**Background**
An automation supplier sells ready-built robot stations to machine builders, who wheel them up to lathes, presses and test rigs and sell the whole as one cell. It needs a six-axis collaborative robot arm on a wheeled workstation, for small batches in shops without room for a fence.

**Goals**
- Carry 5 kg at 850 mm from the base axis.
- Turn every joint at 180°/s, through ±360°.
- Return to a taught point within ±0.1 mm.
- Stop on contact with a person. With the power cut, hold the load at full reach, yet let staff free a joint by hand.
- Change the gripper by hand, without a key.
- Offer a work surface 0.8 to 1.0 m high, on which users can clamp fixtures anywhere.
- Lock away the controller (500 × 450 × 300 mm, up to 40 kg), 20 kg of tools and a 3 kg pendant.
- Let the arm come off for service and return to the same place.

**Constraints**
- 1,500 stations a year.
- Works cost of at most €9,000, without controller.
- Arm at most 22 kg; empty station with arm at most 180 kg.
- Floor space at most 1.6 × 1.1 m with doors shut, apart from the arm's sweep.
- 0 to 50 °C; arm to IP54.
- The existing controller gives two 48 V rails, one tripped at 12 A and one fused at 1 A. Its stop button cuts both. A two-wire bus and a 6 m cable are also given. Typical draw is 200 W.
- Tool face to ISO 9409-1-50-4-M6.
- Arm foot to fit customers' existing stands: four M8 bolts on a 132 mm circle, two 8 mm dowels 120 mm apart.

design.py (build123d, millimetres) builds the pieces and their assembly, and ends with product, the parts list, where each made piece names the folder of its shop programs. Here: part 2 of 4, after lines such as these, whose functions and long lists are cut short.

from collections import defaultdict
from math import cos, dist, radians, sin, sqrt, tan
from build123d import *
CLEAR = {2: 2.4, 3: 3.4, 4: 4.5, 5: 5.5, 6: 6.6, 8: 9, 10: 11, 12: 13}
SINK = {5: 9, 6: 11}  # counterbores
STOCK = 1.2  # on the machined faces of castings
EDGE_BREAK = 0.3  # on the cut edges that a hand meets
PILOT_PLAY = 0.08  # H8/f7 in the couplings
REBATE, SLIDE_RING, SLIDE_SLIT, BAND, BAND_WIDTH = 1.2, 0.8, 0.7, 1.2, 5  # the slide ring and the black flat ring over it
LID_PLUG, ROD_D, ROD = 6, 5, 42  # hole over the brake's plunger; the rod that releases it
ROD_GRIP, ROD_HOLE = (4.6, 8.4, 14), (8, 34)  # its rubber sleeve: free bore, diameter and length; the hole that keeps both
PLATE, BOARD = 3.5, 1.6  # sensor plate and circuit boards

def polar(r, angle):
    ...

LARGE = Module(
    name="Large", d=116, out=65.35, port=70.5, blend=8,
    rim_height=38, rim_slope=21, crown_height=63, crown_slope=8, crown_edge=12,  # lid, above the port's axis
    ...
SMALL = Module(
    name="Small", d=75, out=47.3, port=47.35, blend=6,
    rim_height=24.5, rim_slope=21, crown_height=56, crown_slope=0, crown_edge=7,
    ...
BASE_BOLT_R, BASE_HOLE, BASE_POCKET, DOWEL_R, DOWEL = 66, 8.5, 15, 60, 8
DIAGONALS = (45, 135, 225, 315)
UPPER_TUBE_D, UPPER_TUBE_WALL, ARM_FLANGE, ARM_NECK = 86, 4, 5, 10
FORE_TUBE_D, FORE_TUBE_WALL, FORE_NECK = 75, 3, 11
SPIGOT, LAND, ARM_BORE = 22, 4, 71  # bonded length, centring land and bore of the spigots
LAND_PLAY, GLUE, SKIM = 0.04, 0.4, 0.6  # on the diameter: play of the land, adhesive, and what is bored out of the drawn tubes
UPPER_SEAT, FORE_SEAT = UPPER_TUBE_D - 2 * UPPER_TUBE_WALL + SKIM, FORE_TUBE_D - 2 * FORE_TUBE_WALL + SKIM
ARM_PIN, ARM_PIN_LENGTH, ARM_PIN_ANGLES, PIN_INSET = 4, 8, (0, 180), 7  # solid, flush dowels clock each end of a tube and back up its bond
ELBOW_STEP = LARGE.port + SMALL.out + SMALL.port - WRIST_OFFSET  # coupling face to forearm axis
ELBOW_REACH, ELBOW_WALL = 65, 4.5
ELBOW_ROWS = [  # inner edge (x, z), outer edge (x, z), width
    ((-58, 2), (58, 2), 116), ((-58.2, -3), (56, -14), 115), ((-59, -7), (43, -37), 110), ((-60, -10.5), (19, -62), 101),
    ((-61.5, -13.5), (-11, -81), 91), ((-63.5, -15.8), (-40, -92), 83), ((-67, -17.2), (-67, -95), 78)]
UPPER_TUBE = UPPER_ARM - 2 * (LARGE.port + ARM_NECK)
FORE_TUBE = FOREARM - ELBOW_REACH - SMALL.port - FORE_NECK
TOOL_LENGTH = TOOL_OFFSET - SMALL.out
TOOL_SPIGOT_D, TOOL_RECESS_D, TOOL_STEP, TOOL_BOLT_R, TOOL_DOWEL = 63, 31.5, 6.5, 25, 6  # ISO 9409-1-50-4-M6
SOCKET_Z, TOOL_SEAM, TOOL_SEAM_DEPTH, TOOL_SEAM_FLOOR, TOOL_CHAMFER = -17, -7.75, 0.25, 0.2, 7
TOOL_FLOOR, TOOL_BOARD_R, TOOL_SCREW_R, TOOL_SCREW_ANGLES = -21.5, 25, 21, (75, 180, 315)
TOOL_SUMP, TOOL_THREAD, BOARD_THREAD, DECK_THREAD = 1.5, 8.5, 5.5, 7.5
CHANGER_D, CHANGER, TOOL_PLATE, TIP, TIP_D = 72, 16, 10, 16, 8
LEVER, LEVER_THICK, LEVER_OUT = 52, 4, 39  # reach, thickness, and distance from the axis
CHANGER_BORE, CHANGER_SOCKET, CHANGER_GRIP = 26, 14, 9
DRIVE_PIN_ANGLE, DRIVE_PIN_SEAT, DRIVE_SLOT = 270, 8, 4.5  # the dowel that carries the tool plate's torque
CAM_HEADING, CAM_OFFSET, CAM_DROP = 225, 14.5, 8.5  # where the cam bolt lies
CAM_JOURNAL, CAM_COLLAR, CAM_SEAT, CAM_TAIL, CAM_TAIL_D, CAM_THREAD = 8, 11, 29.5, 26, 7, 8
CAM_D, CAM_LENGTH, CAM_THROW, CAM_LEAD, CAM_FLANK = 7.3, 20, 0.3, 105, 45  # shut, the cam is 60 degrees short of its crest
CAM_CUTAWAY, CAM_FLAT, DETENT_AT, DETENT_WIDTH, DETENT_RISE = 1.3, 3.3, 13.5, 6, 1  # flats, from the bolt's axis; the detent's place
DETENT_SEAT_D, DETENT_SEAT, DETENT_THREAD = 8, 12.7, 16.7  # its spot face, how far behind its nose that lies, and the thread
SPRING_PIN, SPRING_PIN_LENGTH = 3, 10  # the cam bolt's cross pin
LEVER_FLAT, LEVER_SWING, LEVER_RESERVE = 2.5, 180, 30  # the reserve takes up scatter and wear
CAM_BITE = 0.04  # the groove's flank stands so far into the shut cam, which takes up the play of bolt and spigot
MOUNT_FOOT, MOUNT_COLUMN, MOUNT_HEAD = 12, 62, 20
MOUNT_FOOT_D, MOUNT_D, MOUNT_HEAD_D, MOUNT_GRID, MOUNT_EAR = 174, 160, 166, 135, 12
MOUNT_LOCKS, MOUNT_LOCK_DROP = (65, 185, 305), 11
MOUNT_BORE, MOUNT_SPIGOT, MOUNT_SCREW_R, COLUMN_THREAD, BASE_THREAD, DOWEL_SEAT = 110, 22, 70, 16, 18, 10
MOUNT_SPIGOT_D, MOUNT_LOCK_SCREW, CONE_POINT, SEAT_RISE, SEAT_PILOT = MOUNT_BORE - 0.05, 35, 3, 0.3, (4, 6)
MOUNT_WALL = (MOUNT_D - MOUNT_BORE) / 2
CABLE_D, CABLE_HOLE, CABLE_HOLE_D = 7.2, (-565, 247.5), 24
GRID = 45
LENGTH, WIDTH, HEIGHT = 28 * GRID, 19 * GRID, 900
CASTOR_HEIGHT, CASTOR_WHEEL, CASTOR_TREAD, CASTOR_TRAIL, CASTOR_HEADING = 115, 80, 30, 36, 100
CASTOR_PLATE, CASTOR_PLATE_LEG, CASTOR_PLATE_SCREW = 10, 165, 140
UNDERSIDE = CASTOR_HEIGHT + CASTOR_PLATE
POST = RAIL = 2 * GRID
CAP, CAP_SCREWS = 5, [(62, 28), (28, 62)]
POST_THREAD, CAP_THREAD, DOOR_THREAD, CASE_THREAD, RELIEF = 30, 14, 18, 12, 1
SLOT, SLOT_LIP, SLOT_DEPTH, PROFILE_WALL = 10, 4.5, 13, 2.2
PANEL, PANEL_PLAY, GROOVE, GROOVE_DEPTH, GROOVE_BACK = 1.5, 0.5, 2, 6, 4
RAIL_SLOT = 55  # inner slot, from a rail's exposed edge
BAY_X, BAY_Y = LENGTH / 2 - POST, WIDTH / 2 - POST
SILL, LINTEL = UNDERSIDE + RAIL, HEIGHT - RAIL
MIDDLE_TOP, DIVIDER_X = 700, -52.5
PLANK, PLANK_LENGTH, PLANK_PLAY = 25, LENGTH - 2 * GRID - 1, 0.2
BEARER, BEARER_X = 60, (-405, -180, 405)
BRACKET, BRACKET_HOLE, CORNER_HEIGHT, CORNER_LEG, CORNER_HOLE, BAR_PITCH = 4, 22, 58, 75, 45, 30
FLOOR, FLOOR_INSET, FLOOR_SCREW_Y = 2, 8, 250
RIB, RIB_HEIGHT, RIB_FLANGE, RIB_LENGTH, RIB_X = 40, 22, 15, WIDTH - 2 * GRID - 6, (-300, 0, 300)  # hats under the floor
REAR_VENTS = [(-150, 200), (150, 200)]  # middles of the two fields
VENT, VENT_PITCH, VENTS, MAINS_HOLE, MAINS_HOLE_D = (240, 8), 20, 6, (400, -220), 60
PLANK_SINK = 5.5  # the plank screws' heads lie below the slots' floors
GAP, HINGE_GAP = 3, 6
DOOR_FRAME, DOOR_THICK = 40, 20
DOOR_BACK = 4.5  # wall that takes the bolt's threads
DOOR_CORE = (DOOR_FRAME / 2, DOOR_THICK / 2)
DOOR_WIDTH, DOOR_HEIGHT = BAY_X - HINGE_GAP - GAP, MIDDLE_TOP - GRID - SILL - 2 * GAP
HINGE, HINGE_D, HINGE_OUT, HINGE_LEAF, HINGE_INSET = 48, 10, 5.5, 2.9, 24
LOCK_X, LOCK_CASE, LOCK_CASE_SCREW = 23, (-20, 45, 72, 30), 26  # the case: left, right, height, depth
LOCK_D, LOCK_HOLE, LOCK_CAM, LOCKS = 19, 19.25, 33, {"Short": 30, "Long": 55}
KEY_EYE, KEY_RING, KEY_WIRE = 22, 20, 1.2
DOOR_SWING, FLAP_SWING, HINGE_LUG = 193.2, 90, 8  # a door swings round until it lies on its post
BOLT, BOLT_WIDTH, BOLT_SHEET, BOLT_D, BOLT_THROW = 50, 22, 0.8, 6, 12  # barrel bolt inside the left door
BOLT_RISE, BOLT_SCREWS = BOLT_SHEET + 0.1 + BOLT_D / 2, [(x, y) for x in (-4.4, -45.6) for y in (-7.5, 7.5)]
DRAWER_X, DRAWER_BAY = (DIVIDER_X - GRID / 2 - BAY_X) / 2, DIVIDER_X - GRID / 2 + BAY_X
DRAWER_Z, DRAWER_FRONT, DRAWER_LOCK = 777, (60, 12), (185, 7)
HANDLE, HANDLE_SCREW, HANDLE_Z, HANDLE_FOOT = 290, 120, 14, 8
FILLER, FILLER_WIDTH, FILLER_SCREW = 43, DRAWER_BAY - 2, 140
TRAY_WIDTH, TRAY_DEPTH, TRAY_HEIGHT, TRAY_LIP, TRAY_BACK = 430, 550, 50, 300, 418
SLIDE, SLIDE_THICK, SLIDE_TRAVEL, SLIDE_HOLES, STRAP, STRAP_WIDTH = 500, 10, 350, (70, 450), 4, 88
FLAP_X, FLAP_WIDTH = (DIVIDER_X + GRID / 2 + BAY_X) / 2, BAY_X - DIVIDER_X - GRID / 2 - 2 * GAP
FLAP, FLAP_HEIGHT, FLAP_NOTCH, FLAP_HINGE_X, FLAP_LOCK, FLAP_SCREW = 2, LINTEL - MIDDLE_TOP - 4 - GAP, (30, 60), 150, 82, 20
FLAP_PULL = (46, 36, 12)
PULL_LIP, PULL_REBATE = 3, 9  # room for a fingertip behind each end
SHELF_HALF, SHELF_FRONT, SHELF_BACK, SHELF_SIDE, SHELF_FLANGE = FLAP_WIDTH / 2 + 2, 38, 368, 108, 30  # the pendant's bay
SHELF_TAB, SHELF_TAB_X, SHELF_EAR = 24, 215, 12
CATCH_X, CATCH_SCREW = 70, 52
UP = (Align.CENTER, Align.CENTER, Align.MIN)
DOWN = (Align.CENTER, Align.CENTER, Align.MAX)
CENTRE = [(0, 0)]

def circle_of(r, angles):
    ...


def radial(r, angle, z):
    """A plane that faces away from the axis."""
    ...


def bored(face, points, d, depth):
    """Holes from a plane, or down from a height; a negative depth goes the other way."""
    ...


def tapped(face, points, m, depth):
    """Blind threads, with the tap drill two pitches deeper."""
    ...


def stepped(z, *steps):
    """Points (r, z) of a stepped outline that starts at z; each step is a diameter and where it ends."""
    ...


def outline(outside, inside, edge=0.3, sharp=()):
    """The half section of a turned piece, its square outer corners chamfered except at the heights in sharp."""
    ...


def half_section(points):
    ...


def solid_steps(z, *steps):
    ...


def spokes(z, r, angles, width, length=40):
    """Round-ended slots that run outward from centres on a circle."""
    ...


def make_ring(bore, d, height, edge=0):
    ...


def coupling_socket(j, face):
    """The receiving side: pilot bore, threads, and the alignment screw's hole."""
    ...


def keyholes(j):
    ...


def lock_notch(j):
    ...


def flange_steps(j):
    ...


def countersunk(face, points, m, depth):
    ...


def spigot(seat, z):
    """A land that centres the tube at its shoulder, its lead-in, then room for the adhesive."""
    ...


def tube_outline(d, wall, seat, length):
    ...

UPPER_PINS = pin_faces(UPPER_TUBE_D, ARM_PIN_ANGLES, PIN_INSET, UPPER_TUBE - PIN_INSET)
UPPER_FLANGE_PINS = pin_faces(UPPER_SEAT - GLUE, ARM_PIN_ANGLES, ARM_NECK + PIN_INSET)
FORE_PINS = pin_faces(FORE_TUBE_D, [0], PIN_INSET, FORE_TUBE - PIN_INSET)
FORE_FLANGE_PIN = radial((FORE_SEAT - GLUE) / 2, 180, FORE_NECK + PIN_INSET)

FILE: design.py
def arm_flange_outline():
    j, r = LARGE, UPPER_TUBE_D / 2
    return outline([*stepped(-j.pilot, (j.pilot_d - PILOT_PLAY, 0), (j.d, ARM_FLANGE)), (r + 3, ARM_FLANGE), (r, ARM_FLANGE + 3), (r, ARM_NECK),
                    *spigot(UPPER_SEAT, ARM_NECK)], stepped(-j.pilot, (ARM_BORE, ARM_NECK + SPIGOT)), 0.5, sharp=(ARM_NECK,))


def make_upper_arm_flange():
    with BuildPart() as flange:
        revolve(half_section(arm_flange_outline()), Axis.Z)
        bored(ARM_FLANGE, circle_of(LARGE.coupling_r, LARGE.coupling_angles), CLEAR[LARGE.screw], ARM_FLANGE)
        extrude(lock_notch(LARGE), LARGE.pilot - 1, mode=Mode.SUBTRACT)
        for face in UPPER_FLANGE_PINS:
            bored(face, CENTRE, ARM_PIN, ARM_PIN_LENGTH)
    return flange.part


def upper_tube_outline():
    return tube_outline(UPPER_TUBE_D, UPPER_TUBE_WALL, UPPER_SEAT, UPPER_TUBE)


def make_upper_arm_tube():
    with BuildPart() as tube:
        revolve(half_section(upper_tube_outline()), Axis.Z)
        for face in UPPER_PINS:
            bored(face, CENTRE, ARM_PIN, ARM_PIN_LENGTH)
    return tube.part


def fore_tube_outline():
    return tube_outline(FORE_TUBE_D, FORE_TUBE_WALL, FORE_SEAT, FORE_TUBE)


def make_forearm_tube():
    with BuildPart() as tube:
        revolve(half_section(fore_tube_outline()), Axis.Z)
        for face in FORE_PINS:
            bored(face, CENTRE, ARM_PIN, ARM_PIN_LENGTH)
    return tube.part


ELBOW_END = Plane((-ELBOW_REACH, 0, -ELBOW_STEP), x_dir=(0, 0, 1), z_dir=(-1, 0, 0))
FORE_SPIGOT_D = FORE_SEAT - GLUE
ELBOW_PIN = Plane(ELBOW_END.location * radial(FORE_SPIGOT_D / 2, 0, PIN_INSET).location)


def elbow_loft(wall=0):
    """Ellipses that fan round the inside of the bend."""
    with BuildPart() as bend:
        for (x0, z0), (x1, z1), width in ELBOW_ROWS:
            across = Vector(x0 - x1, 0, z0 - z1)
            with BuildSketch(Plane(((x0 + x1) / 2, 0, (z0 + z1) / 2), x_dir=across, z_dir=across.cross(Vector(0, 1, 0)))):
                Ellipse(max(across.length, width + 0.01) / 2 - wall, width / 2 - wall)
        loft()
    return bend.part


def elbow_skin():
    with BuildPart() as skin:
        add(elbow_loft())
        with Locations(ELBOW_END):
            Cylinder(FORE_SPIGOT_D / 2 + STOCK, SPIGOT + STOCK, align=UP)
    return skin.part


def elbow_room():
    with BuildPart() as room:
        add(elbow_loft(ELBOW_WALL))
        split(bisect_by=Plane.XY.offset(-LARGE.port_wall - 1.5), keep=Keep.BOTTOM)
        split(bisect_by=ELBOW_END.offset(-4), keep=Keep.BOTTOM)
        Cylinder(LARGE.pilot_d / 2 - STOCK, 2 * LARGE.port_wall + 4)
        with Locations(ELBOW_END.offset(-6)):
            Cylinder(FORE_SPIGOT_D / 2 - 3.5, SPIGOT + 16, align=UP)
    return room.part


def make_elbow_counterpart():
    with BuildPart() as elbow:
        add(elbow_skin())
        add(elbow_room(), mode=Mode.SUBTRACT)
        split(bisect_by=Plane.XY, keep=Keep.BOTTOM)
        split(bisect_by=ELBOW_END.offset(SPIGOT), keep=Keep.BOTTOM)
        for d, z in ((FORE_SEAT - LAND_PLAY, 0), (FORE_SPIGOT_D, LAND)):
            with Locations(ELBOW_END.offset(z)):
                add(make_ring(d, FORE_TUBE_D + 15, SPIGOT + 1), mode=Mode.SUBTRACT)
        chamfer(elbow.faces().sort_by(Axis.X)[0].outer_wire().edges(), 0.3)
        bored(ELBOW_PIN, CENTRE, ARM_PIN, ARM_PIN_LENGTH)
        coupling_socket(LARGE, Plane.XY)
    return elbow.part


def forearm_flange_outline():
    j, end = SMALL, FORE_NECK + SPIGOT
    return outline([*stepped(-j.pilot, *flange_steps(j), (j.pilot_d + 3, j.mouth), (j.d - 2 * REBATE, j.rebate_end), (j.d, FORE_NECK)),
                    *spigot(FORE_SEAT, FORE_NECK)],
                   stepped(-j.pilot, (j.pilot_d - 6, FORE_NECK), (j.d - 12, end)), sharp=(REBATE, j.flange, j.mouth, j.rebate_end, FORE_NECK))


def make_forearm_flange():
    with BuildPart() as flange:
        revolve(half_section(forearm_flange_outline()), Axis.Z)
        extrude(keyholes(SMALL), SMALL.flange, mode=Mode.SUBTRACT)
        extrude(lock_notch(SMALL), SMALL.pilot - 1, mode=Mode.SUBTRACT)
        bored(FORE_FLANGE_PIN, CENTRE, ARM_PIN, ARM_PIN_LENGTH)
    return flange.part


def tool_flange_outline():
    j, face = SMALL, -TOOL_LENGTH
    step = face + TOOL_STEP
    return outline([*stepped(face, (TOOL_SPIGOT_D, step)), (j.r - 3, step), (j.r, step + 3), (j.r, 0)],
                   stepped(face, (TOOL_RECESS_D, step), (0, TOOL_FLOOR - TOOL_SUMP), (2 * TOOL_SCREW_R - 7, TOOL_FLOOR), (j.pilot_d, 0)), 0.5)


SOCKET_FACE, TOOL_BOLTS = radial(SMALL.r - 1, 0, SOCKET_Z), circle_of(TOOL_BOLT_R, DIAGONALS)


def tool_seam():
    """A vee of 90 degrees, which leaves no square edge."""
    floor, half = SMALL.r - TOOL_SEAM_DEPTH, TOOL_SEAM_FLOOR / 2
    return half_section([(floor + rise, TOOL_SEAM + side * (half + rise)) for rise, side in ((0, -1), (1, -1), (1, 1), (0, 1))])


def make_tool_flange():
    with BuildPart() as flange:
        revolve(half_section(tool_flange_outline()), Axis.Z)
        coupling_socket(SMALL, Plane.XY)
        revolve(tool_seam(), Axis.Z, mode=Mode.SUBTRACT)
        tapped(-TOOL_LENGTH, TOOL_BOLTS, 6, -TOOL_THREAD)
        with Locations(*[(*p, -TOOL_LENGTH) for p in TOOL_BOLTS]):
            Cone(TOOL_CHAMFER / 2, TOOL_CHAMFER / 2 - 1, 1, align=UP, mode=Mode.SUBTRACT)
        bored(-TOOL_LENGTH, [(TOOL_BOLT_R, 0)], TOOL_DOWEL, -TOOL_STEP)
        tapped(TOOL_FLOOR, circle_of(TOOL_SCREW_R, TOOL_SCREW_ANGLES), 2, BOARD_THREAD)
        bored(SOCKET_FACE, CENTRE, 12, -3)
        bored(SOCKET_FACE, CENTRE, 8, 12)
    return flange.part


def make_tool_board():
    with BuildPart() as board:
        with BuildSketch():
            Circle(TOOL_BOARD_R)
            with Locations(*circle_of(TOOL_SCREW_R, TOOL_SCREW_ANGLES)):
                Circle(CLEAR[2] / 2, mode=Mode.SUBTRACT)
        extrude(amount=BOARD)
    return board.part


def make_tool_socket():
    """M8, eight pins, front mounting."""
    with BuildPart() as socket:
        revolve(solid_steps(-9, (8, 0), (10.5, 2), (8, 10)), Axis.Z)
        bored(10, CENTRE, 5.6, 6)
    return socket.part


def make_socket_cap():
    with BuildPart() as cap:
        revolve(half_section(outline(stepped(3, (10, 12)), stepped(3, (8, 10), (0, 12)))), Axis.Z)
    return cap.part


# ---------------------------------------------------------------- tool changer; z = 0 is the tool face

def changer_outline():
    return outline(stepped(-CHANGER, (CHANGER_D, 0), (TOOL_RECESS_D - 0.03, 5)),
                   stepped(-CHANGER, (CHANGER_BORE, CHANGER_SOCKET + 1 - CHANGER), (20, 5)), 0.5)


DRIVE_PIN, PLATE_FACE = polar(TOOL_BOLT_R, DRIVE_PIN_ANGLE), -CHANGER - TOOL_PLATE
# The cam bolt's own frame: z runs to the lever, x points at the spigot and y up. The lever opens from x over y.
CAM_AXIS = Plane((*polar(CAM_OFFSET, CAM_HEADING - 90), -CAM_DROP), x_dir=(*polar(1, CAM_HEADING + 90), 0), z_dir=(*polar(1, CAM_HEADING), 0))
CAM_CENTRE = polar(CAM_THROW, CAM_LEAD)
CAM_GROOVE = tuple(c - p for c, p in zip(CAM_CENTRE, polar((CAM_JOURNAL - CAM_D) / 2 + CAM_BITE, CAM_FLANK)))
GROOVE_FLOOR = CAM_AXIS.from_local_coords((CAM_GROOVE[0] + CAM_JOURNAL / 2, CAM_GROOVE[1], 0))
DETENT_NOSE = Plane((-CAM_JOURNAL / 2 - 0.1, DETENT_RISE, DETENT_AT), x_dir=(0, 0, 1), z_dir=(1, 0, 0))
DETENT_FACE = Plane(CAM_AXIS.location * (-DETENT_NOSE.offset(-DETENT_SEAT)).location)
STOP_REACH, CAM_STEP = SPRING_PIN_LENGTH - CAM_TAIL_D / 2 + 0.4, CAM_SEAT + CAM_LENGTH / 2 + 1
STOP_PIN = radial(STOP_REACH, 180 + LEVER_RESERVE / 2, -CAM_TAIL - SPRING_PIN / 2 - 0.1)
STOP_ROOF = (STOP_REACH - 0.3) * sin(radians(LEVER_RESERVE / 2)) + SPRING_PIN / 2 * cos(radians(LEVER_RESERVE / 2)) - CAM_DROP


def stop_pocket():
    """The bolt's cross pin swings in it, keeps the bolt in, and meets the roof when the lever is open."""
    with BuildSketch(Plane.XY.offset(-CHANGER)) as pocket:
        with Locations(Rot(0, 0, CAM_HEADING) * Pos(-CAM_TAIL, STOP_REACH + 1.7 - CAM_OFFSET)):
            RectangleRounded(10, 22, 2.7, align=Align.MAX)
    return pocket.sketch


def make_changer_body():
    with BuildPart() as body:
        revolve(half_section(changer_outline()), Axis.Z)
        bored(0, TOOL_BOLTS, CLEAR[6], CHANGER)
        bored(-CHANGER_GRIP, TOOL_BOLTS, SINK[6], CHANGER)
        bored(0, [(TOOL_BOLT_R, 0)], TOOL_DOWEL + 0.03, TOOL_STEP)
        bored(-CHANGER, [DRIVE_PIN], TOOL_DOWEL, -DRIVE_PIN_SEAT)
        bored(CAM_AXIS.offset(CAM_SEAT), CENTRE, CAM_JOURNAL, CAM_STEP)
        bored(CAM_AXIS.offset(CAM_SEAT), CENTRE, CAM_TAIL_D, CHANGER_D)
        bored(CAM_AXIS.offset(CAM_SEAT), CENTRE, CAM_COLLAR + 1, -10)
        bored(DETENT_FACE, CENTRE, DETENT_SEAT_D, -10)
        bored(DETENT_FACE, CENTRE, 6, DETENT_THREAD)
        extrude(stop_pocket(), CHANGER + STOP_ROOF, mode=Mode.SUBTRACT)
    return body.part


def cam_bolt_outline():
    tail, end, journal = -CAM_TAIL - 5.5, LEVER_OUT + LEVER_THICK - 0.2, CAM_JOURNAL - 0.03
    return outline(stepped(tail, (CAM_TAIL_D - 0.03, -CAM_LENGTH / 2), (journal, CAM_SEAT + 0.05), (CAM_COLLAR, LEVER_OUT), (journal, end)),
                   stepped(tail, (0, end)), sharp=(-CAM_LENGTH / 2,))


CAM_FLATS = [(CAM_CUTAWAY, -CAM_LENGTH / 2, CAM_LENGTH), (CAM_FLAT, DETENT_AT - DETENT_WIDTH / 2, DETENT_WIDTH), (LEVER_FLAT, LEVER_OUT, 6)]


def make_cam_bolt():
    """Shut, its eccentric wedges the tool plate up against the body; half a turn on, its cutaway lets the spigot pass."""
    with BuildPart() as bolt:
        revolve(half_section(cam_bolt_outline()), Axis.Z)
        with Locations((*CAM_CENTRE, -CAM_LENGTH / 2)):
            add(make_ring(CAM_D, CAM_COLLAR, CAM_LENGTH), mode=Mode.SUBTRACT)
        for flat, z, length in CAM_FLATS:
            with Locations((-flat, 0, z)):
                Box(CAM_COLLAR, CAM_COLLAR, length, align=(Align.MAX, Align.CENTER, Align.MIN), mode=Mode.SUBTRACT)
        bored(STOP_PIN, CENTRE, SPRING_PIN, SPRING_PIN_LENGTH + 1)
        tapped(LEVER_OUT + LEVER_THICK - 0.2, CENTRE, 3, CAM_THREAD)
    return bolt.part


def make_changer_lever():
    with BuildPart() as lever:
        with BuildSketch() as seat:
            Circle(CAM_JOURNAL / 2 + 0.05)
            with Locations((-LEVER_FLAT - 0.05, 0)):
                Rectangle(CAM_JOURNAL, CAM_JOURNAL, align=(Align.MAX, Align.CENTER), mode=Mode.SUBTRACT)
        with BuildSketch() as blade:
            with Locations((LEVER / 2 - 3.25, 0)):
                SlotOverall(LEVER + 6.5, 13)
            add(seat.sketch, mode=Mode.SUBTRACT)
        extrude(blade.sketch, LEVER_THICK)
    return lever.part


def make_detent_body():
    """Ball plunger M6 x 15; its nose lies on z = 0."""
    with BuildPart() as body:
        Cylinder(3, 15, align=DOWN)
        chamfer(body.edges().filter_by(GeomType.CIRCLE), 0.48)
        revolve(solid_steps(-9.21, (3.6, -0.21), (3.37, 0)), Axis.Z, mode=Mode.SUBTRACT)
        with BuildSketch(Plane.XY.offset(-15)):
            RegularPolygon(1.5, 6, major_radius=False)
        extrude(amount=2.4, mode=Mode.SUBTRACT)
    return body.part


def make_detent_ball():
    """It stands out by its stroke of 1."""
    with BuildPart() as ball:
        with Locations((0, 0, 1)):
            Sphere(1.75, align=DOWN)
    return ball.part


def tool_plate_outline():
    """The underside repeats the arm's tool face, ISO 9409-1-50-4-M6."""
    top = CHANGER_SOCKET - CHANGER
    step = PLATE_FACE + TOOL_STEP
    return outline(stepped(PLATE_FACE, (TOOL_SPIGOT_D, step), (CHANGER_D, -CHANGER), (CHANGER_BORE - 0.05, top)),
                   stepped(PLATE_FACE, (TOOL_RECESS_D, step), (0, top)), 0.5)


def drive_slot():
    return spokes(-CHANGER, TOOL_BOLT_R - 1, [DRIVE_PIN_ANGLE], TOOL_DOWEL + 0.05, 2)


def make_tool_plate():
    with BuildPart() as plate:
        revolve(half_section(tool_plate_outline()), Axis.Z)
        bored(CAM_AXIS.offset(CAM_LENGTH), [CAM_GROOVE], CAM_JOURNAL, 2 * CAM_LENGTH)
        extrude(drive_slot(), -DRIVE_SLOT, mode=Mode.SUBTRACT)
        bored(-CHANGER, TOOL_BOLTS, 6, TOOL_PLATE)
        bored(PLATE_FACE, [(TOOL_BOLT_R, 0)], TOOL_DOWEL, -TOOL_STEP)
        bored(-CHANGER, CENTRE, TIP_D, TOOL_PLATE)
        bored(0, CENTRE, CLEAR[4], CHANGER)
    return plate.part


def tip_outline():
    return outline([(1.5, -TIP), *stepped(-TIP / 2, (TIP_D - 0.02, TOOL_PLATE))], stepped(-TIP, (0, TOOL_PLATE)))


def make_teaching_tip():
    """One screw from above holds it, so that it comes off for a gripper."""
    with BuildPart() as tip:
        revolve(half_section(tip_outline()), Axis.Z)
        tapped(TOOL_PLATE, CENTRE, 4, TOOL_THREAD)
    return tip.part


# ---------------------------------------------------------------- quick-change mount

MOUNT_BOLTS = circle_of(MOUNT_GRID / sqrt(2), DIAGONALS)
MOUNT_SCREWS = circle_of(MOUNT_SCREW_R, (0, 90, 180, 270))
MOUNT_KEY = (BASE_BOLT_R, 0)  # the dowel that lets the head on one way only
ROD_FACES = [radial(MOUNT_HEAD_D / 2, a, MOUNT_HEAD / 2) for a in (110, 290)]  # a release rod on each side, as a folded arm may cover one


def make_mount_foot():
    """It also shuts the hollow base against the slots of the table."""
    with BuildPart() as foot:
        with BuildSketch() as shape:
            Polygon(*[polar(MOUNT_GRID / sqrt(2) + MOUNT_EAR + 4 if a % 90 else MOUNT_FOOT_D / 2, a) for a in range(0, 360, 45)], align=None)
            fillet(shape.vertices(), MOUNT_EAR + 3)
        extrude(amount=MOUNT_FOOT)
        bored(MOUNT_FOOT, MOUNT_BOLTS, CLEAR[8], MOUNT_FOOT)
        countersunk(-Plane.XY, MOUNT_SCREWS, 8, MOUNT_FOOT)
    return foot.part


def column_outline():
    return outline(stepped(0, (MOUNT_D, MOUNT_COLUMN)), stepped(0, (MOUNT_BORE, MOUNT_COLUMN)), 1)


def mount_lock_faces():
    return [radial(MOUNT_D / 2, a, MOUNT_COLUMN - MOUNT_LOCK_DROP) for a in MOUNT_LOCKS]


def make_mount_column():
    with BuildPart() as column:
        revolve(half_section(column_outline()), Axis.Z)
        tapped(0, MOUNT_SCREWS, 8, -COLUMN_THREAD)
        tapped(MOUNT_COLUMN, circle_of(BASE_BOLT_R, DIAGONALS), 8, BASE_THREAD)
        bored(MOUNT_COLUMN, [MOUNT_KEY], DOWEL, DOWEL_SEAT)
        for face in mount_lock_faces():
            bored(face, CENTRE, 10, MOUNT_WALL + 2)
    return column.part


def mount_head_outline():
    return outline(stepped(-MOUNT_SPIGOT, (MOUNT_SPIGOT_D, 0), (MOUNT_HEAD_D, MOUNT_HEAD)), stepped(-MOUNT_SPIGOT, (LARGE.pilot_d, MOUNT_HEAD)), 1)


def mount_seats():
    """Cone seats a little above the locking screws, which so draw the head down; the arm's four bolts pass through it into the column."""
    return [radial(MOUNT_SPIGOT_D / 2, a, SEAT_RISE - MOUNT_LOCK_DROP) for a in MOUNT_LOCKS]


def key_slot():
    return spokes(0, MOUNT_KEY[0] - 1, [0], DOWEL + 0.03, 2)


def make_release_rod():
    """Its hollow end goes over a brake's plunger."""
    with BuildPart() as rod:
        Cylinder(ROD_D / 2, ROD, align=UP)
        chamfer(rod.edges().filter_by(GeomType.CIRCLE), 0.5)
        bored(0, CENTRE, 3, -2)
    return rod.part


def make_mount_head():
    with BuildPart() as head:
        revolve(half_section(mount_head_outline()), Axis.Z)
        bored(MOUNT_HEAD, circle_of(BASE_BOLT_R, DIAGONALS), CLEAR[8], MOUNT_HEAD)
        extrude(key_slot(), DOWEL, mode=Mode.SUBTRACT)
        bored(MOUNT_HEAD, circle_of(DOWEL_R, (90, 270)), DOWEL, DOWEL_SEAT)
        for face in ROD_FACES:
            bored(face, CENTRE, *ROD_HOLE)
        for seat in mount_seats():
            bored(seat, CENTRE, *SEAT_PILOT)
            with Locations(seat):
                Cone(5 - CONE_POINT, 5, CONE_POINT, align=DOWN, mode=Mode.SUBTRACT)
    return head.part


# ---------------------------------------------------------------- workstation profiles, extruded along z

def slot_corners(more=0):
    """Slot 10 of the 45 series, running in along x; with more, the wall round it."""
    side = [(0, 10 + more)] if more else [(0, SLOT / 2), (SLOT_LIP, SLOT / 2), (SLOT_LIP, 10)]
    side += [(9 + 0.4 * more, 10 + more), (SLOT_DEPTH + more, 6 + 0.4 * more)]
    return [(x, -y) for x, y in side] + side[::-1]


def box_corners(x0, y0, x1, y1):
    return [(x0, y0), (x1, y0), (x1, y1), (x0, y1)]


def profile(corners, slots=(), grooves=(), cores=(), webs=()):
    """A hollow section. Slots and panel grooves are (x, y, heading), cores (x, y, d), webs (from, to, thickness)."""
    slot_places, groove_places = ([Location((x, y), a) for x, y, a in group] for group in (slots, grooves))
    with BuildSketch() as voids:
        Polygon(*corners, align=None)
        offset(amount=-PROFILE_WALL)
        for place in slot_places:
            with Locations(place):
                Polygon(*slot_corners(PROFILE_WALL), align=None, mode=Mode.SUBTRACT)
        for place in groove_places:
            with Locations(place):
                Rectangle(2 * (GROOVE_DEPTH + PROFILE_WALL), 14, mode=Mode.SUBTRACT)
        for x, y, d in cores:
            with Locations((x, y)):
                Circle(d / 2 + max(3, d / 2), mode=Mode.SUBTRACT)
        for a, b, thickness in webs:
            SlotCenterPoint(((a[0] + b[0]) / 2, (a[1] + b[1]) / 2), b, thickness, mode=Mode.SUBTRACT)
    with BuildSketch() as section:
        Polygon(*corners, align=None)
        fillet(section.vertices(), 1.5)
        add([face for face in voids.faces() if face.area > 30], mode=Mode.SUBTRACT)
        for place in slot_places:
            with Locations(place):
                Polygon(*slot_corners(), align=None, mode=Mode.SUBTRACT)
        for place in groove_places:
            with Locations(place):
                Rectangle(2 * GROOVE_DEPTH, GROOVE, mode=Mode.SUBTRACT)
        for x, y, d in cores:
            with Locations((x, y)):
                Circle(d / 2, mode=Mode.SUBTRACT)
    return section.sketch


POST_CORNERS = [(GRID, 0), (POST, 0), (POST, GRID), (GRID, POST), (0, POST), (0, GRID)]
MID = GRID / 2
PLANK_SCREW_Y = [k * GRID for k in (-8, -7, -5, -4, -2, -1, 1, 2, 4, 5, 7, 8)]


def post_section():
    return profile(POST_CORNERS, [(POST, MID, 180), (MID, POST, 270), (3 * MID, 3 * MID, 225)], [(POST, GROOVE_BACK, 180), (GROOVE_BACK, POST, 270)],
                   [(GRID, GRID, 10.25), *[(*p, 4.2) for p in CAP_SCREWS]],
                   [((MID, MID), (56, 56), 2.5), (*CAP_SCREWS, 2.5), (CAP_SCREWS[0], (75, MID), 2.5), (CAP_SCREWS[1], (MID, 75), 2.5)])


def rail_section():
    return profile(box_corners(0, 0, GRID, RAIL), [(MID, 0, 90), (MID, RAIL, 270), (GRID, RAIL_SLOT, 180)], [(GROOVE_BACK, RAIL, 270)],
                   webs=[((1, RAIL_SLOT), (31, RAIL_SLOT), PROFILE_WALL), ((1, 28), (44, 28), PROFILE_WALL)])


def middle_section():
    return profile(box_corners(0, 0, GRID, GRID), [(MID, 0, 90), (MID, GRID, 270)], webs=[((MID, 14), (MID, 31), 3)])


def bearer_section():
    return profile(box_corners(-MID, 0, MID, BEARER), [(0, 0, 90), (0, BEARER, 270), (MID, BEARER / 2, 180)],
                   webs=[((0, 14), (0, 46), 3), ((-21, BEARER / 2), (8, BEARER / 2), PROFILE_WALL)])


def plank_section(slots):
    half, xs = (slots * GRID - PLANK_PLAY) / 2, [(k - slots // 2) * GRID for k in range(slots)]
    return profile(box_corners(-half, -PLANK, half, 0), [(x, 0, 270) for x in xs], webs=[((x, -14), (x, -PLANK), SINK[5] + 2) for x in xs])


def door_section():
    y = DOOR_THICK
    return profile(box_corners(0, 0, DOOR_FRAME, y), grooves=[(DOOR_FRAME, GROOVE_BACK, 180)], cores=[(*DOOR_CORE, 5)],
                   webs=[((3, 0), (3, y), 5), ((DOOR_FRAME / 2, 0), (DOOR_FRAME / 2, y), 11.2), ((0, y), (DOOR_FRAME, y), 2 * DOOR_BACK)])


def handle_section():
    with BuildSketch() as section:
        Polygon((0, -8), (0, 12), (-24, 12), (-24, -8), (-21, -8), (-21, 9), (-HANDLE_FOOT, 9), (-HANDLE_FOOT, -8), align=None)
        fillet(section.vertices(), 1.2)
    return section.sketch


def make_length(section, length):
    with BuildPart() as bar:
        extrude(section, length)
    return bar.part


def break_ends(faces, ends):
    """Chamfers a piece where these outer faces meet its cut ends."""
    for face in faces:
        for end in ends:
            corner = end.origin + face.z_dir * (face.origin - end.origin).dot(face.z_dir)
            split(bisect_by=Plane(corner - end.z_dir * EDGE_BREAK, z_dir=face.z_dir + end.z_dir), keep=Keep.BOTTOM)


def sawn_ends(low, high, middle=(0, 0), mitre=0):
    return [Plane((*middle, z), z_dir=(tan(radians(mitre)), 0, way)) for z, way in ((low, -1), (high, 1))]


def rail_ends(length):
    return sawn_ends(0, length, (MID, RAIL / 2))


def rail_faces(length):
    """The two wide faces, then the two narrow ones."""
    return [Plane((MID + x * MID, RAIL / 2 + y * RAIL / 2, length / 2), x_dir=(0, 0, 1), z_dir=(x, y, 0)) for x, y in ((-1, 0), (1, 0), (0, -1), (0, 1))]


def make_rail(length):
    with BuildPart() as rail:
        extrude(rail_section(), length)
        break_ends(rail_faces(length), rail_ends(length))
    return rail.part


POST_LENGTH = HEIGHT - CAP - UNDERSIDE


def make_corner_post():
    with BuildPart() as post:
        extrude(post_section(), POST_LENGTH)
        bored(0, [(GRID, GRID)], 12, -POST_THREAD)
        bored(POST_LENGTH, CAP_SCREWS, 5, CAP_THREAD)
    return post.part


PLANK_TOP = Plane((0, 0, 0), x_dir=(0, 0, 1), z_dir=(0, 1, 0))  # its x and y lie as on the table
SLOT_FLOOR = PLANK_TOP.offset(-SLOT_DEPTH)
PLANK_HOLE = (CABLE_HOLE[0], CABLE_HOLE[1] - 6 * GRID)
PLANK_ENDS = sawn_ends(-PLANK_LENGTH / 2, PLANK_LENGTH / 2)
PLANK_MITRES = sawn_ends(MID - PLANK_LENGTH / 2, PLANK_LENGTH / 2 - MID, mitre=45)


def plank_screws(slots):
    return [(x, y) for x in BEARER_X for y in (-GRID, GRID)] if slots > 1 else [(x, 0) for x in BEARER_X[::2]]


def make_top_plank(cable_hole=False):
    with BuildPart() as plank:
        extrude(plank_section(3), PLANK_LENGTH / 2, both=True)
        break_ends([PLANK_TOP], PLANK_ENDS)
        bored(PLANK_TOP, plank_screws(3), CLEAR[5], PLANK)
        bored(SLOT_FLOOR, plank_screws(3), SINK[5], PLANK_SINK)
        if cable_hole:
            bored(PLANK_TOP, [PLANK_HOLE], CABLE_HOLE_D, PLANK)
    return plank.part


def make_edge_plank():
    """Mitred to clear the posts."""
    with BuildPart() as plank:
        extrude(plank_section(1), PLANK_LENGTH / 2 + 1, both=True)
        for end in PLANK_MITRES:
            split(bisect_by=end, keep=Keep.BOTTOM)
        break_ends([PLANK_TOP], PLANK_MITRES)
        bored(PLANK_TOP, plank_screws(1), CLEAR[5], PLANK)
        bored(SLOT_FLOOR, plank_screws(1), SINK[5], PLANK_SINK)
    return plank.part


NUT_STRIP = (16, 6, 750)


def make_nut_strip():
    width, thick, length = NUT_STRIP
    with BuildPart() as strip:
        Box(length, width, thick, align=DOWN)
        bored(0, [(x, 0) for x in PLANK_SCREW_Y], 5, thick)
    return strip.part


STILE_EDGE = Plane((0, DOOR_THICK / 2, 0), x_dir=(0, 0, 1), z_dir=(-1, 0, 0))
STILE_BACK = Plane((DOOR_FRAME / 2, DOOR_THICK, 0), x_dir=(0, 0, 1), z_dir=(0, 1, 0))
STILE_SCREWS = [(end * (DOOR_HEIGHT - DOOR_FRAME) / 2, 0) for end in (-1, 1)]
STILE_SINK = 15
HINGE_Z = [end * (DOOR_HEIGHT / 2 - HINGE_INSET) for end in (-1, 1)]
PAIR = [(-BAR_PITCH / 2, 0), (BAR_PITCH / 2, 0)]
STILE_HINGE_SCREWS = [(z + x, 0) for z in HINGE_Z for x, _ in PAIR]
CASE_SCREWS = [(-LOCK_CASE_SCREW, 0), (LOCK_CASE_SCREW, 0)]
BOLT_SEAT = Plane(STILE_BACK.location * Pos(DOOR_HEIGHT / 2, 0))
DOOR_RAIL = DOOR_WIDTH - 2 * DOOR_FRAME


def make_door_stile(takes="hinges"):
    with BuildPart() as stile:
        extrude(door_section(), DOOR_HEIGHT / 2, both=True)
        bored(STILE_EDGE, STILE_SCREWS, CLEAR[6], DOOR_FRAME)
        bored(STILE_EDGE, STILE_SCREWS, SINK[6], STILE_SINK)
        if takes == "lock":
            bored(STILE_BACK, CENTRE, LOCK_HOLE, DOOR_THICK)
            bored(STILE_BACK, CASE_SCREWS, CLEAR[4], DOOR_THICK)
        elif takes == "bolt":
            bored(BOLT_SEAT, BOLT_SCREWS, 3, DOOR_BACK)
        else:
            bored(STILE_EDGE, STILE_HINGE_SCREWS, 4, 8)
    return stile.part


def make_door_rail():
    with BuildPart() as rail:
        extrude(door_section(), DOOR_RAIL)
        for z, depth in ((0, -DOOR_THREAD), (DOOR_RAIL, DOOR_THREAD)):
            bored(z, [DOOR_CORE], 6, depth)
    return rail.part


# ---------------------------------------------------------------- workstation sheet and plate

def bent_section(plane, path, thickness):
    """Sheet whose outer face follows a path that turns left; the inside radius is one thickness."""
    points = [Vector(p) for p in path]
    lefts = [(b - a).normalized().rotate(Axis.Z, 90) for a, b in zip(points, points[1:])]
    inner = [p + (a + b) * (thickness / (1 + a.dot(b))) for p, a, b in zip(points, lefts[:1] + lefts, lefts + lefts[-1:])]
    with BuildSketch(plane) as section:
        with BuildLine():
            FilletPolyline(*points, radius=2 * thickness)
            FilletPolyline(*inner, radius=thickness)
            Line(points[0], inner[0])
            Line(points[-1], inner[-1])
        make_face()
    return section.sketch


def break_sheet_edges(sheet):
    """Outline and openings, on both faces; screw heads cover the edges of their holes."""
    wires = [wire for face in sheet.faces().filter_by(Plane.XY) for wire in face.wires() if wire.bounding_box().size.X > CLEAR[6]]
    chamfer([edge for wire in wires for edge in wire.edges()], EDGE_BREAK)


def make_panel(width, height):
    """A flat panel for a frame opening of that size; it reaches into the grooves all round."""
    with BuildPart() as panel:
        with BuildSketch():
            RectangleRounded(width + 2 * GROOVE_DEPTH - PANEL_PLAY, height + 2 * GROOVE_DEPTH - PANEL_PLAY, 2)
        extrude(amount=PANEL)
    return panel.part


def vents(*centres):
    """Fields of slots: the controller's air comes in through the floor and leaves high at the back."""
    with BuildSketch() as slots:
        with Locations(*centres):
            with GridLocations(0, VENT_PITCH, 1, VENTS):
                SlotOverall(*VENT)
    return slots.sketch


def make_rear_panel(as_cut=False):
    with BuildPart() as panel:
        add(make_panel(2 * BAY_X, LINTEL - SILL))
        extrude(vents(*REAR_VENTS), PANEL, mode=Mode.SUBTRACT)
        bored(PANEL, [MAINS_HOLE], MAINS_HOLE_D, PANEL)
        if not as_cut:
            break_sheet_edges(panel)
    return panel.part


CORNERS = [Location((x * LENGTH / 2, y * WIDTH / 2), 90 * k) for k, (x, y) in enumerate(((-1, -1), (1, -1), (1, 1), (-1, 1)))]
FLOOR_SCREWS = [(x * (LENGTH / 2 - MID), y * FLOOR_SCREW_Y) for x in (-1, 1) for y in (-1, 1)]
CATCH_SCREWS = [(side * CATCH_X + x, CATCH_SCREW - WIDTH / 2) for side in (-1, 1) for x, _ in PAIR]


def make_floor_panel(as_cut=False):
    with BuildPart() as floor:
        with BuildSketch():
            Rectangle(LENGTH - 2 * FLOOR_INSET, WIDTH - 2 * FLOOR_INSET)
            with Locations(*CORNERS):
                Polygon((0, 0), (POST + 1, 0), (POST + 1, GRID + 1), (GRID + 1, POST + 1), (0, POST + 1), align=None, mode=Mode.SUBTRACT)
        extrude(amount=FLOOR)
        bored(FLOOR, FLOOR_SCREWS, CLEAR[5], FLOOR)
        bored(FLOOR, CATCH_SCREWS, CLEAR[4], FLOOR)
        bored(FLOOR, [(-GAP - DOOR_FRAME / 2, DOOR_THICK + BOLT_RISE - WIDTH / 2)], BOLT_D + 3, FLOOR)
        extrude(vents((-150, -250), (150, -250)), FLOOR, mode=Mode.SUBTRACT)
        if not as_cut:
            break_sheet_edges(floor)
    return floor.part


def make_floor_rib():
    """A hat along y, spot-welded under the floor; z = 0 is the face of its flanges."""
    half, wide, waist = RIB / 2, RIB / 2 + RIB_FLANGE, -RIB_HEIGHT / 2
    paths = ([(-half, waist), (-half, -RIB_HEIGHT), (half, -RIB_HEIGHT), (half, waist)],
             [(wide, 0), (half - PANEL, 0), (half - PANEL, waist)], [(PANEL - half, waist), (PANEL - half, 0), (-wide, 0)])
    with BuildPart() as rib:
        for path in paths:
            extrude(bent_section(Plane.XZ, path, PANEL), RIB_LENGTH / 2, both=True)
        rims = rib.edges().filter_by(Axis.Y).group_by(Axis.X)
        chamfer(rims[0] + rims[-1], EDGE_BREAK)
    return rib.part


# The shelf has x = 0 at the middle of the flap, y = 0 at the cabinet's front and z = 0 on the middle rail.
SHELF_TOP = HEIGHT - PLANK - BEARER - MIDDLE_TOP
SHELF_TABS = [(-SHELF_TAB_X, MID), (SHELF_TAB_X, MID)]
SHELF_HANGERS = [(x - FLAP_X, SHELF_BACK + SHELF_FLANGE / 2) for x in BEARER_X[1:]]
SHELF_WALL, SHELF_EAR_END = SHELF_HALF - 2 * PANEL - RELIEF, SHELF_HANGERS[0][0] - SHELF_FLANGE / 2

def make_pendant_shelf():
    """It lies on the middle rail, and its back wall hangs on two bearers."""
    half, back, top, end = SHELF_HALF, SHELF_BACK, SHELF_TOP, SHELF_BACK - 2 * PANEL - RELIEF
    sides = [(-half, SHELF_SIDE), (-half, 0), (half, 0), (half, SHELF_SIDE)]
    flange = [(back + SHELF_FLANGE, top), (back - PANEL, top), (back - PANEL, top - SHELF_EAR)]
    with BuildPart() as shelf:
        extrude(bent_section(Plane.XZ.offset(-SHELF_FRONT), sides, PANEL), end - SHELF_FRONT, dir=(0, 1, 0))
        extrude(bent_section(Plane.YZ, [(end - 10, 0), (back, 0), (back, top - SHELF_EAR)], PANEL), SHELF_WALL, both=True)
        extrude(bent_section(Plane.YZ.offset(SHELF_EAR_END), flange, PANEL), SHELF_WALL - SHELF_EAR_END, dir=(1, 0, 0))
        with Locations(*[(x, y - SHELF_TAB / 2) for x, y in SHELF_TABS]):
            Box(SHELF_TAB, SHELF_FRONT, PANEL, align=(Align.CENTER, Align.MIN, Align.MIN))
        bored(PANEL, SHELF_TABS, CLEAR[5], PANEL)
        bored(top, SHELF_HANGERS, CLEAR[5], PANEL)
    return shelf.part


def make_post_cap():
    with BuildPart() as cap:
        with BuildSketch() as shape:
            Polygon(*POST_CORNERS, align=None)
            fillet(shape.vertices(), 1.5)
        extrude(amount=CAP)
        countersunk(Plane.XY.offset(CAP), CAP_SCREWS, 5, CAP)
    return cap.part


CASTOR_PLATE_SCREWS = [(CASTOR_PLATE_SCREW, MID), (MID, CASTOR_PLATE_SCREW)]


def make_castor_plate():
    leg = CASTOR_PLATE_LEG
    with BuildPart() as plate:
        with BuildSketch() as shape:
            Polygon((GRID, 0), (leg, 0), (leg, GRID), (GRID, leg), (0, leg), (0, GRID), align=None)
            fillet(shape.vertices(), 2)
        extrude(amount=CASTOR_PLATE)
        bored(CASTOR_PLATE, CASTOR_PLATE_SCREWS, CLEAR[8], CASTOR_PLATE)
        bored(CASTOR_PLATE, [(GRID, GRID)], CLEAR[12], CASTOR_PLATE)
    return plate.part


CORNER_PATH = [(GRID, POST + CORNER_LEG), (GRID, POST), (POST, GRID), (POST + CORNER_LEG, GRID)]
CORNER_SEATS = [Plane((POST + CORNER_HOLE, GRID, 0), x_dir=(1, 0, 0), z_dir=(0, 1, 0)), Plane((3 * MID, 3 * MID, 0), x_dir=(0, 0, 1), z_dir=(1, 1, 0)),
                Plane((GRID, POST + CORNER_HOLE, 0), x_dir=(0, 1, 0), z_dir=(1, 0, 0))]


def make_corner_bracket():
    """Ties two rails to their post from inside."""
    with BuildPart() as bracket:
        extrude(bent_section(Plane.XY, CORNER_PATH, BRACKET), CORNER_HEIGHT / 2, both=True)
        for seat in CORNER_SEATS:
            bored(seat, PAIR, CLEAR[8], -BRACKET)
    return bracket.part


FILLER_PATH = [(1, FILLER), (1, 0), (35, 0)]
FILLER_FLANGE = DRAWER_BAY - 100
FILLER_FRONT = Plane.XZ.offset(-FILLER_PATH[0][0])
FILLER_TOP, FILLER_ENDS = Plane.XY.offset(FILLER), [Plane((side * FILLER_WIDTH / 2, 0, FILLER / 2), z_dir=(side, 0, 0)) for side in (-1, 1)]
FILLER_EAR = 42  # of the lower edge beside the flange, as far as the cutter gets
FILLER_EARS = [Plane((side * (FILLER_WIDTH - FILLER_EAR) / 2, FILLER_PATH[0][0], 2 * PANEL + RELIEF), z_dir=(0, 0, -1)) for side in (-1, 1)]


def make_filler_panel():
    with BuildPart() as filler:
        extrude(bent_section(Plane.YZ, FILLER_PATH, PANEL), FILLER_FLANGE / 2, both=True)
        with Locations((0, 1, 2 * PANEL + RELIEF)):
            Box(FILLER_WIDTH, PANEL, FILLER - 2 * PANEL - RELIEF, align=(Align.CENTER, Align.MIN, Align.MIN))
        break_ends([FILLER_FRONT, -FILLER_FRONT.offset(-PANEL)], [FILLER_TOP, *FILLER_ENDS])
        with Locations(*[ear.origin + (0, y, 0) for ear in FILLER_EARS for y in (0, PANEL)]):
            Box(FILLER_EAR, sqrt(2) * EDGE_BREAK, sqrt(2) * EDGE_BREAK, rotation=(45, 0, 0), mode=Mode.SUBTRACT)
        bored(PANEL, [(-FILLER_SCREW, MID), (FILLER_SCREW, MID)], CLEAR[5], PANEL)
    return filler.part


# The drawer's pieces have y = 0 at the cabinet's front and z = 0 at the middle of the drawer front.
TRAY_FLOOR, SLIDE_Z, SLIDE_Y = -27, -2, 20
TRAY_SIDES = [Plane((side * TRAY_WIDTH / 2, SLIDE_Y, SLIDE_Z), x_dir=(0, 1, 0), z_dir=(-side, 0, 0)) for side in (-1, 1)]
SLIDE_SCREWS = [(x, 0) for x in SLIDE_HOLES]
HANDLE_SCREWS = [(-HANDLE_SCREW, HANDLE_Z), (HANDLE_SCREW, HANDLE_Z)]
STRAP_TOP, STRAP_HALF = HEIGHT - PLANK - BEARER - DRAWER_Z, TRAY_WIDTH / 2 + SLIDE_THICK + STRAP
STRAP_PATH = [(STRAP_HALF, SLIDE_Z - 16), (STRAP_HALF, STRAP_TOP), (-STRAP_HALF, STRAP_TOP), (-STRAP_HALF, SLIDE_Z - 16)]
STRAP_SCREWS = [(x - DRAWER_X, 0) for x in BEARER_X[:2]]
DRAWER_FACES = [Plane.XZ.offset(DRAWER_FRONT[1]), -Plane.XZ]
DRAWER_ENDS = [Plane((side * (DRAWER_BAY / 2 - GAP), 0, 0), z_dir=(side, 0, 0)) for side in (-1, 1)]


def make_drawer_tray():
    half, low, top, bend = TRAY_WIDTH / 2, TRAY_FLOOR, TRAY_FLOOR + TRAY_HEIGHT, 2 * PANEL + RELIEF
    with BuildPart() as tray:
        extrude(bent_section(Plane.XZ.offset(-TRAY_DEPTH / 2), [(-half, top), (-half, low), (half, low), (half, top)], PANEL), TRAY_DEPTH / 2 - bend, both=True)
        extrude(bent_section(Plane.YZ, [(0, top), (0, low), (20, low)], PANEL), TRAY_LIP / 2, both=True)
        extrude(bent_section(Plane.YZ, [(TRAY_DEPTH - 20, low), (TRAY_DEPTH, low), (TRAY_DEPTH, top)], PANEL), TRAY_BACK / 2, both=True)
        bored(Plane.XZ, HANDLE_SCREWS, CLEAR[4], PANEL)
        for side in TRAY_SIDES:
            bored(side, SLIDE_SCREWS, CLEAR[4], -PANEL)
    return tray.part


def make_drawer_strap():
    with BuildPart() as strap:
        extrude(bent_section(Plane.XZ, STRAP_PATH, STRAP), STRAP_WIDTH / 2, both=True)
        bored(STRAP_TOP, STRAP_SCREWS, CLEAR[8], STRAP)
        bored(Plane.YZ.offset(STRAP_HALF), [(0, SLIDE_Z)], CLEAR[4], 2 * STRAP_HALF)
    return strap.part


def make_drawer_front():
    height, thick = DRAWER_FRONT
    with BuildPart() as front:
        Box(DRAWER_BAY - 2 * GAP, thick, height, align=(Align.CENTER, Align.MAX, Align.CENTER))
        fillet(front.edges().filter_by(Axis.X), 1)
        break_ends([*DRAWER_FACES, Plane.XY.offset(height / 2), Plane.YX.offset(height / 2)], DRAWER_ENDS)
        bored(Plane.XZ, HANDLE_SCREWS, CLEAR[4], -thick)
        bored(Plane.XZ, [DRAWER_LOCK], LOCK_HOLE, -thick)
    return front.part


def make_drawer_handle():
    with BuildPart() as handle:
        extrude(handle_section(), HANDLE / 2, both=True)
        bored(Plane.YZ, [(0, -HANDLE_SCREW), (0, HANDLE_SCREW)], 4, HANDLE_FOOT)
    return handle.part


FLAP_SCREWS = [(side * FLAP_HINGE_X + x, FLAP_SCREW) for side in (-1, 1) for x, _ in PAIR]


def make_flap(as_cut=False):
    """x runs along the front, y up from the lower edge."""
    with BuildPart() as flap:
        with BuildSketch() as shape:
            Rectangle(FLAP_WIDTH, FLAP_HEIGHT, align=(Align.CENTER, Align.MIN))
            with Locations((-FLAP_WIDTH / 2, 0)):  # way out for the pendant's cable
                Rectangle(*FLAP_NOTCH, align=Align.MIN, mode=Mode.SUBTRACT)
            fillet(shape.vertices(), 2)
        extrude(amount=FLAP)
        bored(FLAP, [(0, FLAP_LOCK)], LOCK_HOLE, FLAP)
        bored(FLAP, FLAP_SCREWS, CLEAR[4], FLAP)
        if not as_cut:
            break_sheet_edges(flap)
    return flap.part


def make_flap_pull():
    with BuildPart() as pull:
        with BuildSketch():
            RectangleRounded(*FLAP_PULL[:2], 4)
            Circle(LOCK_HOLE / 2, mode=Mode.SUBTRACT)
        extrude(amount=FLAP_PULL[2])
        with GridLocations(FLAP_PULL[0], 0, 2, 1):
            Box(2 * PULL_REBATE, FLAP_PULL[1], FLAP_PULL[2] - PULL_LIP, align=UP, mode=Mode.SUBTRACT)
    return pull.part


def make_lock_case():
    """Grip of the right door; it laps over the left one. y = 0 is its back, the lock lies on the y axis."""
    left, right, height, depth = LOCK_CASE
    with BuildPart() as case:
        with BuildSketch():
            with Locations(((left + right) / 2 - LOCK_X, -depth / 2)):
                RectangleRounded(right - left, depth, 3)
        extrude(amount=height / 2, both=True)
        bored(Plane.ZX, CENTRE, LOCK_HOLE, depth)
        tapped(Plane.ZX, CASE_SCREWS, 4, CASE_THREAD)
    return case.part


# ---------------------------------------------------------------- workstation fittings, bought

def make_slot_nut(m, holes=CENTRE):
    """For slot 10; z = 0 bears under the lips."""
    side = [(5, -7.5), (7.5, -5), (7.5, 0), (4.85, 0), (4.85, 1.8)]
    with BuildPart() as nut:
        with BuildSketch(Plane.YZ):
            Polygon(*side, *[(-y, z) for y, z in side[::-1]], align=None)
        extrude(amount=holes[-1][0] + 9, both=True)
        bored(2, holes, m, 10)
    return nut.part


def make_angle_bracket():
    """Die-cast, with two gussets; its legs lie on z = 0 and x = 0."""
    with BuildPart() as bracket:
        with BuildSketch(Plane.XZ):
            Polygon((0, 0), (40, 0), (40, BRACKET), (BRACKET, 40), (0, 40), align=None)
        extrude(amount=14, both=True)
        with Locations((BRACKET, 0, BRACKET)):
            Box(40, 22, 40, align=(Align.MIN, Align.CENTER, Align.MIN), mode=Mode.SUBTRACT)
        bored(BRACKET, [(BRACKET_HOLE, 0)], CLEAR[8], BRACKET)
        bored(Plane.YZ, [(0, BRACKET_HOLE)], CLEAR[8], -BRACKET)
    return bracket.part


CASTOR_AXLE = Location((-CASTOR_TRAIL, 0, CASTOR_WHEEL / 2 - CASTOR_HEIGHT), (90, 0, 0))


def make_castor_stem():
    with BuildPart() as stem:
        revolve(half_section([(0, -20), *stepped(-20, (18, -16.7), (12, -8)), (28, -8), (28, -5), (22, 0), (6, 0), (6, 35), (0, 35)]), Axis.Z)
    return stem.part


def make_castor_fork():
    """The pressed fork with its lower race and axle bolt."""
    axle, inside = CASTOR_AXLE.position, CASTOR_TREAD + 10
    with BuildPart() as fork:
        with BuildSketch(Plane.XZ) as side:
            Polygon((32, -14), (-38, -14), (-56, -28), (axle.X - 13, axle.Z - 12), (axle.X + 10, axle.Z - 12), (32, -26), align=None)
            fillet(side.vertices().group_by(Axis.Y)[0], 10)
        extrude(amount=inside / 2 + 2.5, both=True)
        with Locations((0, 0, -16.5)):
            Box(200, inside, 100, align=DOWN, mode=Mode.SUBTRACT)
        with Locations((0, 0, -14)):
            Cone(32, 29, 5.5, align=UP)
        bored(0, CENTRE, 12.2, 17)
        with Locations(CASTOR_AXLE):
            Cylinder(5, inside + 20)
        for side in (-1, 1):
            with BuildSketch(Plane(CASTOR_AXLE).offset(side * (inside / 2 + 2.5))):
                RegularPolygon(8, 6, major_radius=False)
            extrude(amount=side * 6)
        with BuildSketch(Plane.XZ):
            Polygon((-37, -14), (-62, -26), (-80, -52), (-104, -50), (-104, -53), (-78, -55), (-60, -28), (-37, -16.5), align=None)
        extrude(amount=inside / 2, both=True)
    return fork.part


def make_castor_wheel():
    with BuildPart() as wheel:
        Cylinder(CASTOR_WHEEL / 2, CASTOR_TREAD)
        fillet(wheel.edges().filter_by(GeomType.CIRCLE), 5)
        with Locations((0, 0, CASTOR_TREAD / 2), (0, 0, -CASTOR_TREAD / 2)):
            Cylinder(27, 12, mode=Mode.SUBTRACT)
        Cylinder(11, CASTOR_TREAD + 9.6)
        Hole(5.1)
    return wheel.part


# A hinge's pin lies on z; y points into the cabinet and x from the frame toward the door.
FRAME_LEAF = Plane((-HINGE_GAP / 2, HINGE_OUT + MID, 0), x_dir=(0, 0, 1), z_dir=(1, 0, 0))
DOOR_LEAF = Plane((HINGE_GAP / 2, HINGE_OUT + DOOR_THICK / 2, 0), x_dir=(0, 0, 1), z_dir=(-1, 0, 0))
FLAP_LEAF = Plane((FLAP_SCREW + 1, HINGE_OUT, 0), x_dir=(0, 0, 1), z_dir=(0, 1, 0))


def make_frame_leaf():
    with BuildPart() as leaf:
        with Locations((-HINGE_GAP / 2, 0, 0)):
            Box(HINGE_LEAF, HINGE_OUT + MID + 9, HINGE, align=(Align.MIN, Align.MIN, Align.CENTER))
        Cylinder(HINGE_D / 2, HINGE)
        Cylinder(HINGE_OUT + 1.5, HINGE / 2 + 0.2, mode=Mode.SUBTRACT)
        Hole(2.5)
        countersunk(FRAME_LEAF.offset(HINGE_LEAF), PAIR, 4, HINGE_LEAF)
    return leaf.part


def moving_knuckle(flap):
    """The middle knuckle; the flap's has a lug that meets the frame when it lies level."""
    lug = Vector(-sqrt(HINGE_LUG**2 - HINGE_OUT**2), HINGE_OUT).rotate(Axis.Z, FLAP_SWING)
    with BuildSketch() as knuckle:
        Circle(HINGE_D / 2)
        if flap:
            Polygon((0, 0), lug, lug.rotate(Axis.Z, 30), align=None)
    return knuckle.sketch


def make_moving_leaf(flap=False):
    with BuildPart() as leaf:
        with Locations((0, HINGE_OUT - 4, 0) if flap else (HINGE_GAP / 2 - HINGE_LEAF, 0, 0)):
            Box(*((32, 4) if flap else (HINGE_LEAF, HINGE_OUT + DOOR_THICK)), HINGE, align=(Align.MIN, Align.MIN, Align.CENTER))
        for side in (-1, 1):
            bored(side * HINGE / 2, CENTRE, 2 * HINGE_OUT + 2, side * HINGE / 4)
        extrude(moving_knuckle(flap), HINGE / 4, both=True)
        Hole(2.55)
        if flap:
            bored(FLAP_LEAF, PAIR, 4, 4)
        else:
            countersunk(DOOR_LEAF.offset(HINGE_LEAF), PAIR, 4, HINGE_LEAF)
    return leaf.part


def make_hinge_pin():
    with BuildPart() as pin:
        revolve(solid_steps(-HINGE / 2, (5.02, HINGE / 2), (8, HINGE / 2 + 1.5)), Axis.Z)
    return pin.part


def make_catch():
    """Magnetic; its poles lie on y = 0 and its slotted foot on z = 0."""
    with BuildPart() as catch:
        Box(44, 12, 14, align=(Align.CENTER, Align.MIN, Align.MIN))
        Box(44, 38, 1.5, align=(Align.CENTER, Align.MIN, Align.MIN))
        with BuildSketch():
            with Locations(*[(x, 25.5) for x, _ in PAIR]):
                SlotCenterToCenter(12, CLEAR[4], rotation=90)
        extrude(amount=1.5, mode=Mode.SUBTRACT)
    return catch.part


def make_strike_plate():
    with BuildPart() as plate:
        Box(40, 1.5, 12, align=(Align.CENTER, Align.MAX, Align.MIN))
    return plate.part


def make_door_bolt_plate():
    """Its back lies on z = 0 and its front end on x = 0; the knob travels between the two straps."""
    with BuildPart() as plate:
        Box(BOLT, BOLT_WIDTH, BOLT_SHEET, align=(Align.MAX, Align.CENTER, Align.MIN))
        fillet(plate.edges().filter_by(Axis.Z), 2 * BOLT_SHEET)
        with BuildSketch(Plane.YZ.offset(-10), Plane.YZ.offset(-35.6)):
            Rectangle(2 * BOLT_RISE, BOLT_RISE, align=(Align.CENTER, Align.MIN))
            with Locations((0, BOLT_RISE)):
                Circle(BOLT_RISE)
                Circle(BOLT_D / 2 + 0.05, mode=Mode.SUBTRACT)
        extrude(amount=9)
        bored(BOLT_SHEET, BOLT_SCREWS, 3.8, BOLT_SHEET)
    return plate.part


def make_door_bolt():
    """Drawn shut."""
    with BuildPart() as bolt:
        with Locations(Plane.YZ.offset(BOLT_THROW).location * Pos(0, BOLT_RISE)):
            Cylinder(BOLT_D / 2, BOLT - 1, align=DOWN)
        chamfer(bolt.faces().sort_by(Axis.X)[-1].edges(), 0.7)
        with Locations((-12.3, 0, BOLT_RISE)):
            Cylinder(2, 5, align=UP)
            with Locations((0, 0, 4.5)):
                Cylinder(3.2, 3.6, align=UP)
    return bolt.part


def make_lock_barrel(length):
    with BuildPart() as barrel:
        revolve(half_section(outline(stepped(-length, (LOCK_D, 0), (23, 2.5)), stepped(-length, (13.1, 2.5)), 0.5)), Axis.Z)
    return barrel.part


def make_lock_plug(length, keyway=0):
    """With its cam, which points to +x when locked."""
    with BuildPart() as plug:
        revolve(solid_steps(-length - 5, (8, -length - 2.2), (13, 2.5)), Axis.Z)
        with BuildSketch(Plane.XY.offset(-length - 2.2)):
            with Locations((LOCK_CAM / 2 - 4, 0)):
                SlotOverall(LOCK_CAM + 8, 16)
        extrude(amount=2)
        Box(7.5, 2, 28, rotation=(0, 0, keyway), mode=Mode.SUBTRACT)
    return plug.part


def make_lock_nut():
    with BuildPart() as nut:
        with BuildSketch():
            RegularPolygon(11, 6, major_radius=False)
            Circle(LOCK_D / 2, mode=Mode.SUBTRACT)
        extrude(amount=-3)
    return nut.part


def make_key():
    with BuildPart() as key:
        with BuildSketch(Plane.XZ):
            with Locations((0, -3)):
                Rectangle(7.4, 22)
            with Locations((0, 16)):
                Circle(11)
            with Locations((0, KEY_EYE)):
                Circle(2.2, mode=Mode.SUBTRACT)
        extrude(amount=0.97, both=True)
    return key.part


def make_slide_channel():
    """The fixed rail; x runs to the back, and the drawer's side lies on z = 0."""
    side = [(17.5, -SLIDE_THICK), (17.5, -0.8), (11, -0.8), (11, -2), (14, -2), (14, -6)]
    with BuildPart() as rail:
        with BuildSketch(Plane.YZ):
            Polygon(*side, *[(-y, z) for y, z in side[::-1]], align=None)
        extrude(amount=SLIDE)
        with Locations((SLIDE - 1, 0, -4)):
            Box(2, 20, 4)
        bored(-SLIDE_THICK, SLIDE_SCREWS, 4, -4)
    return rail.part
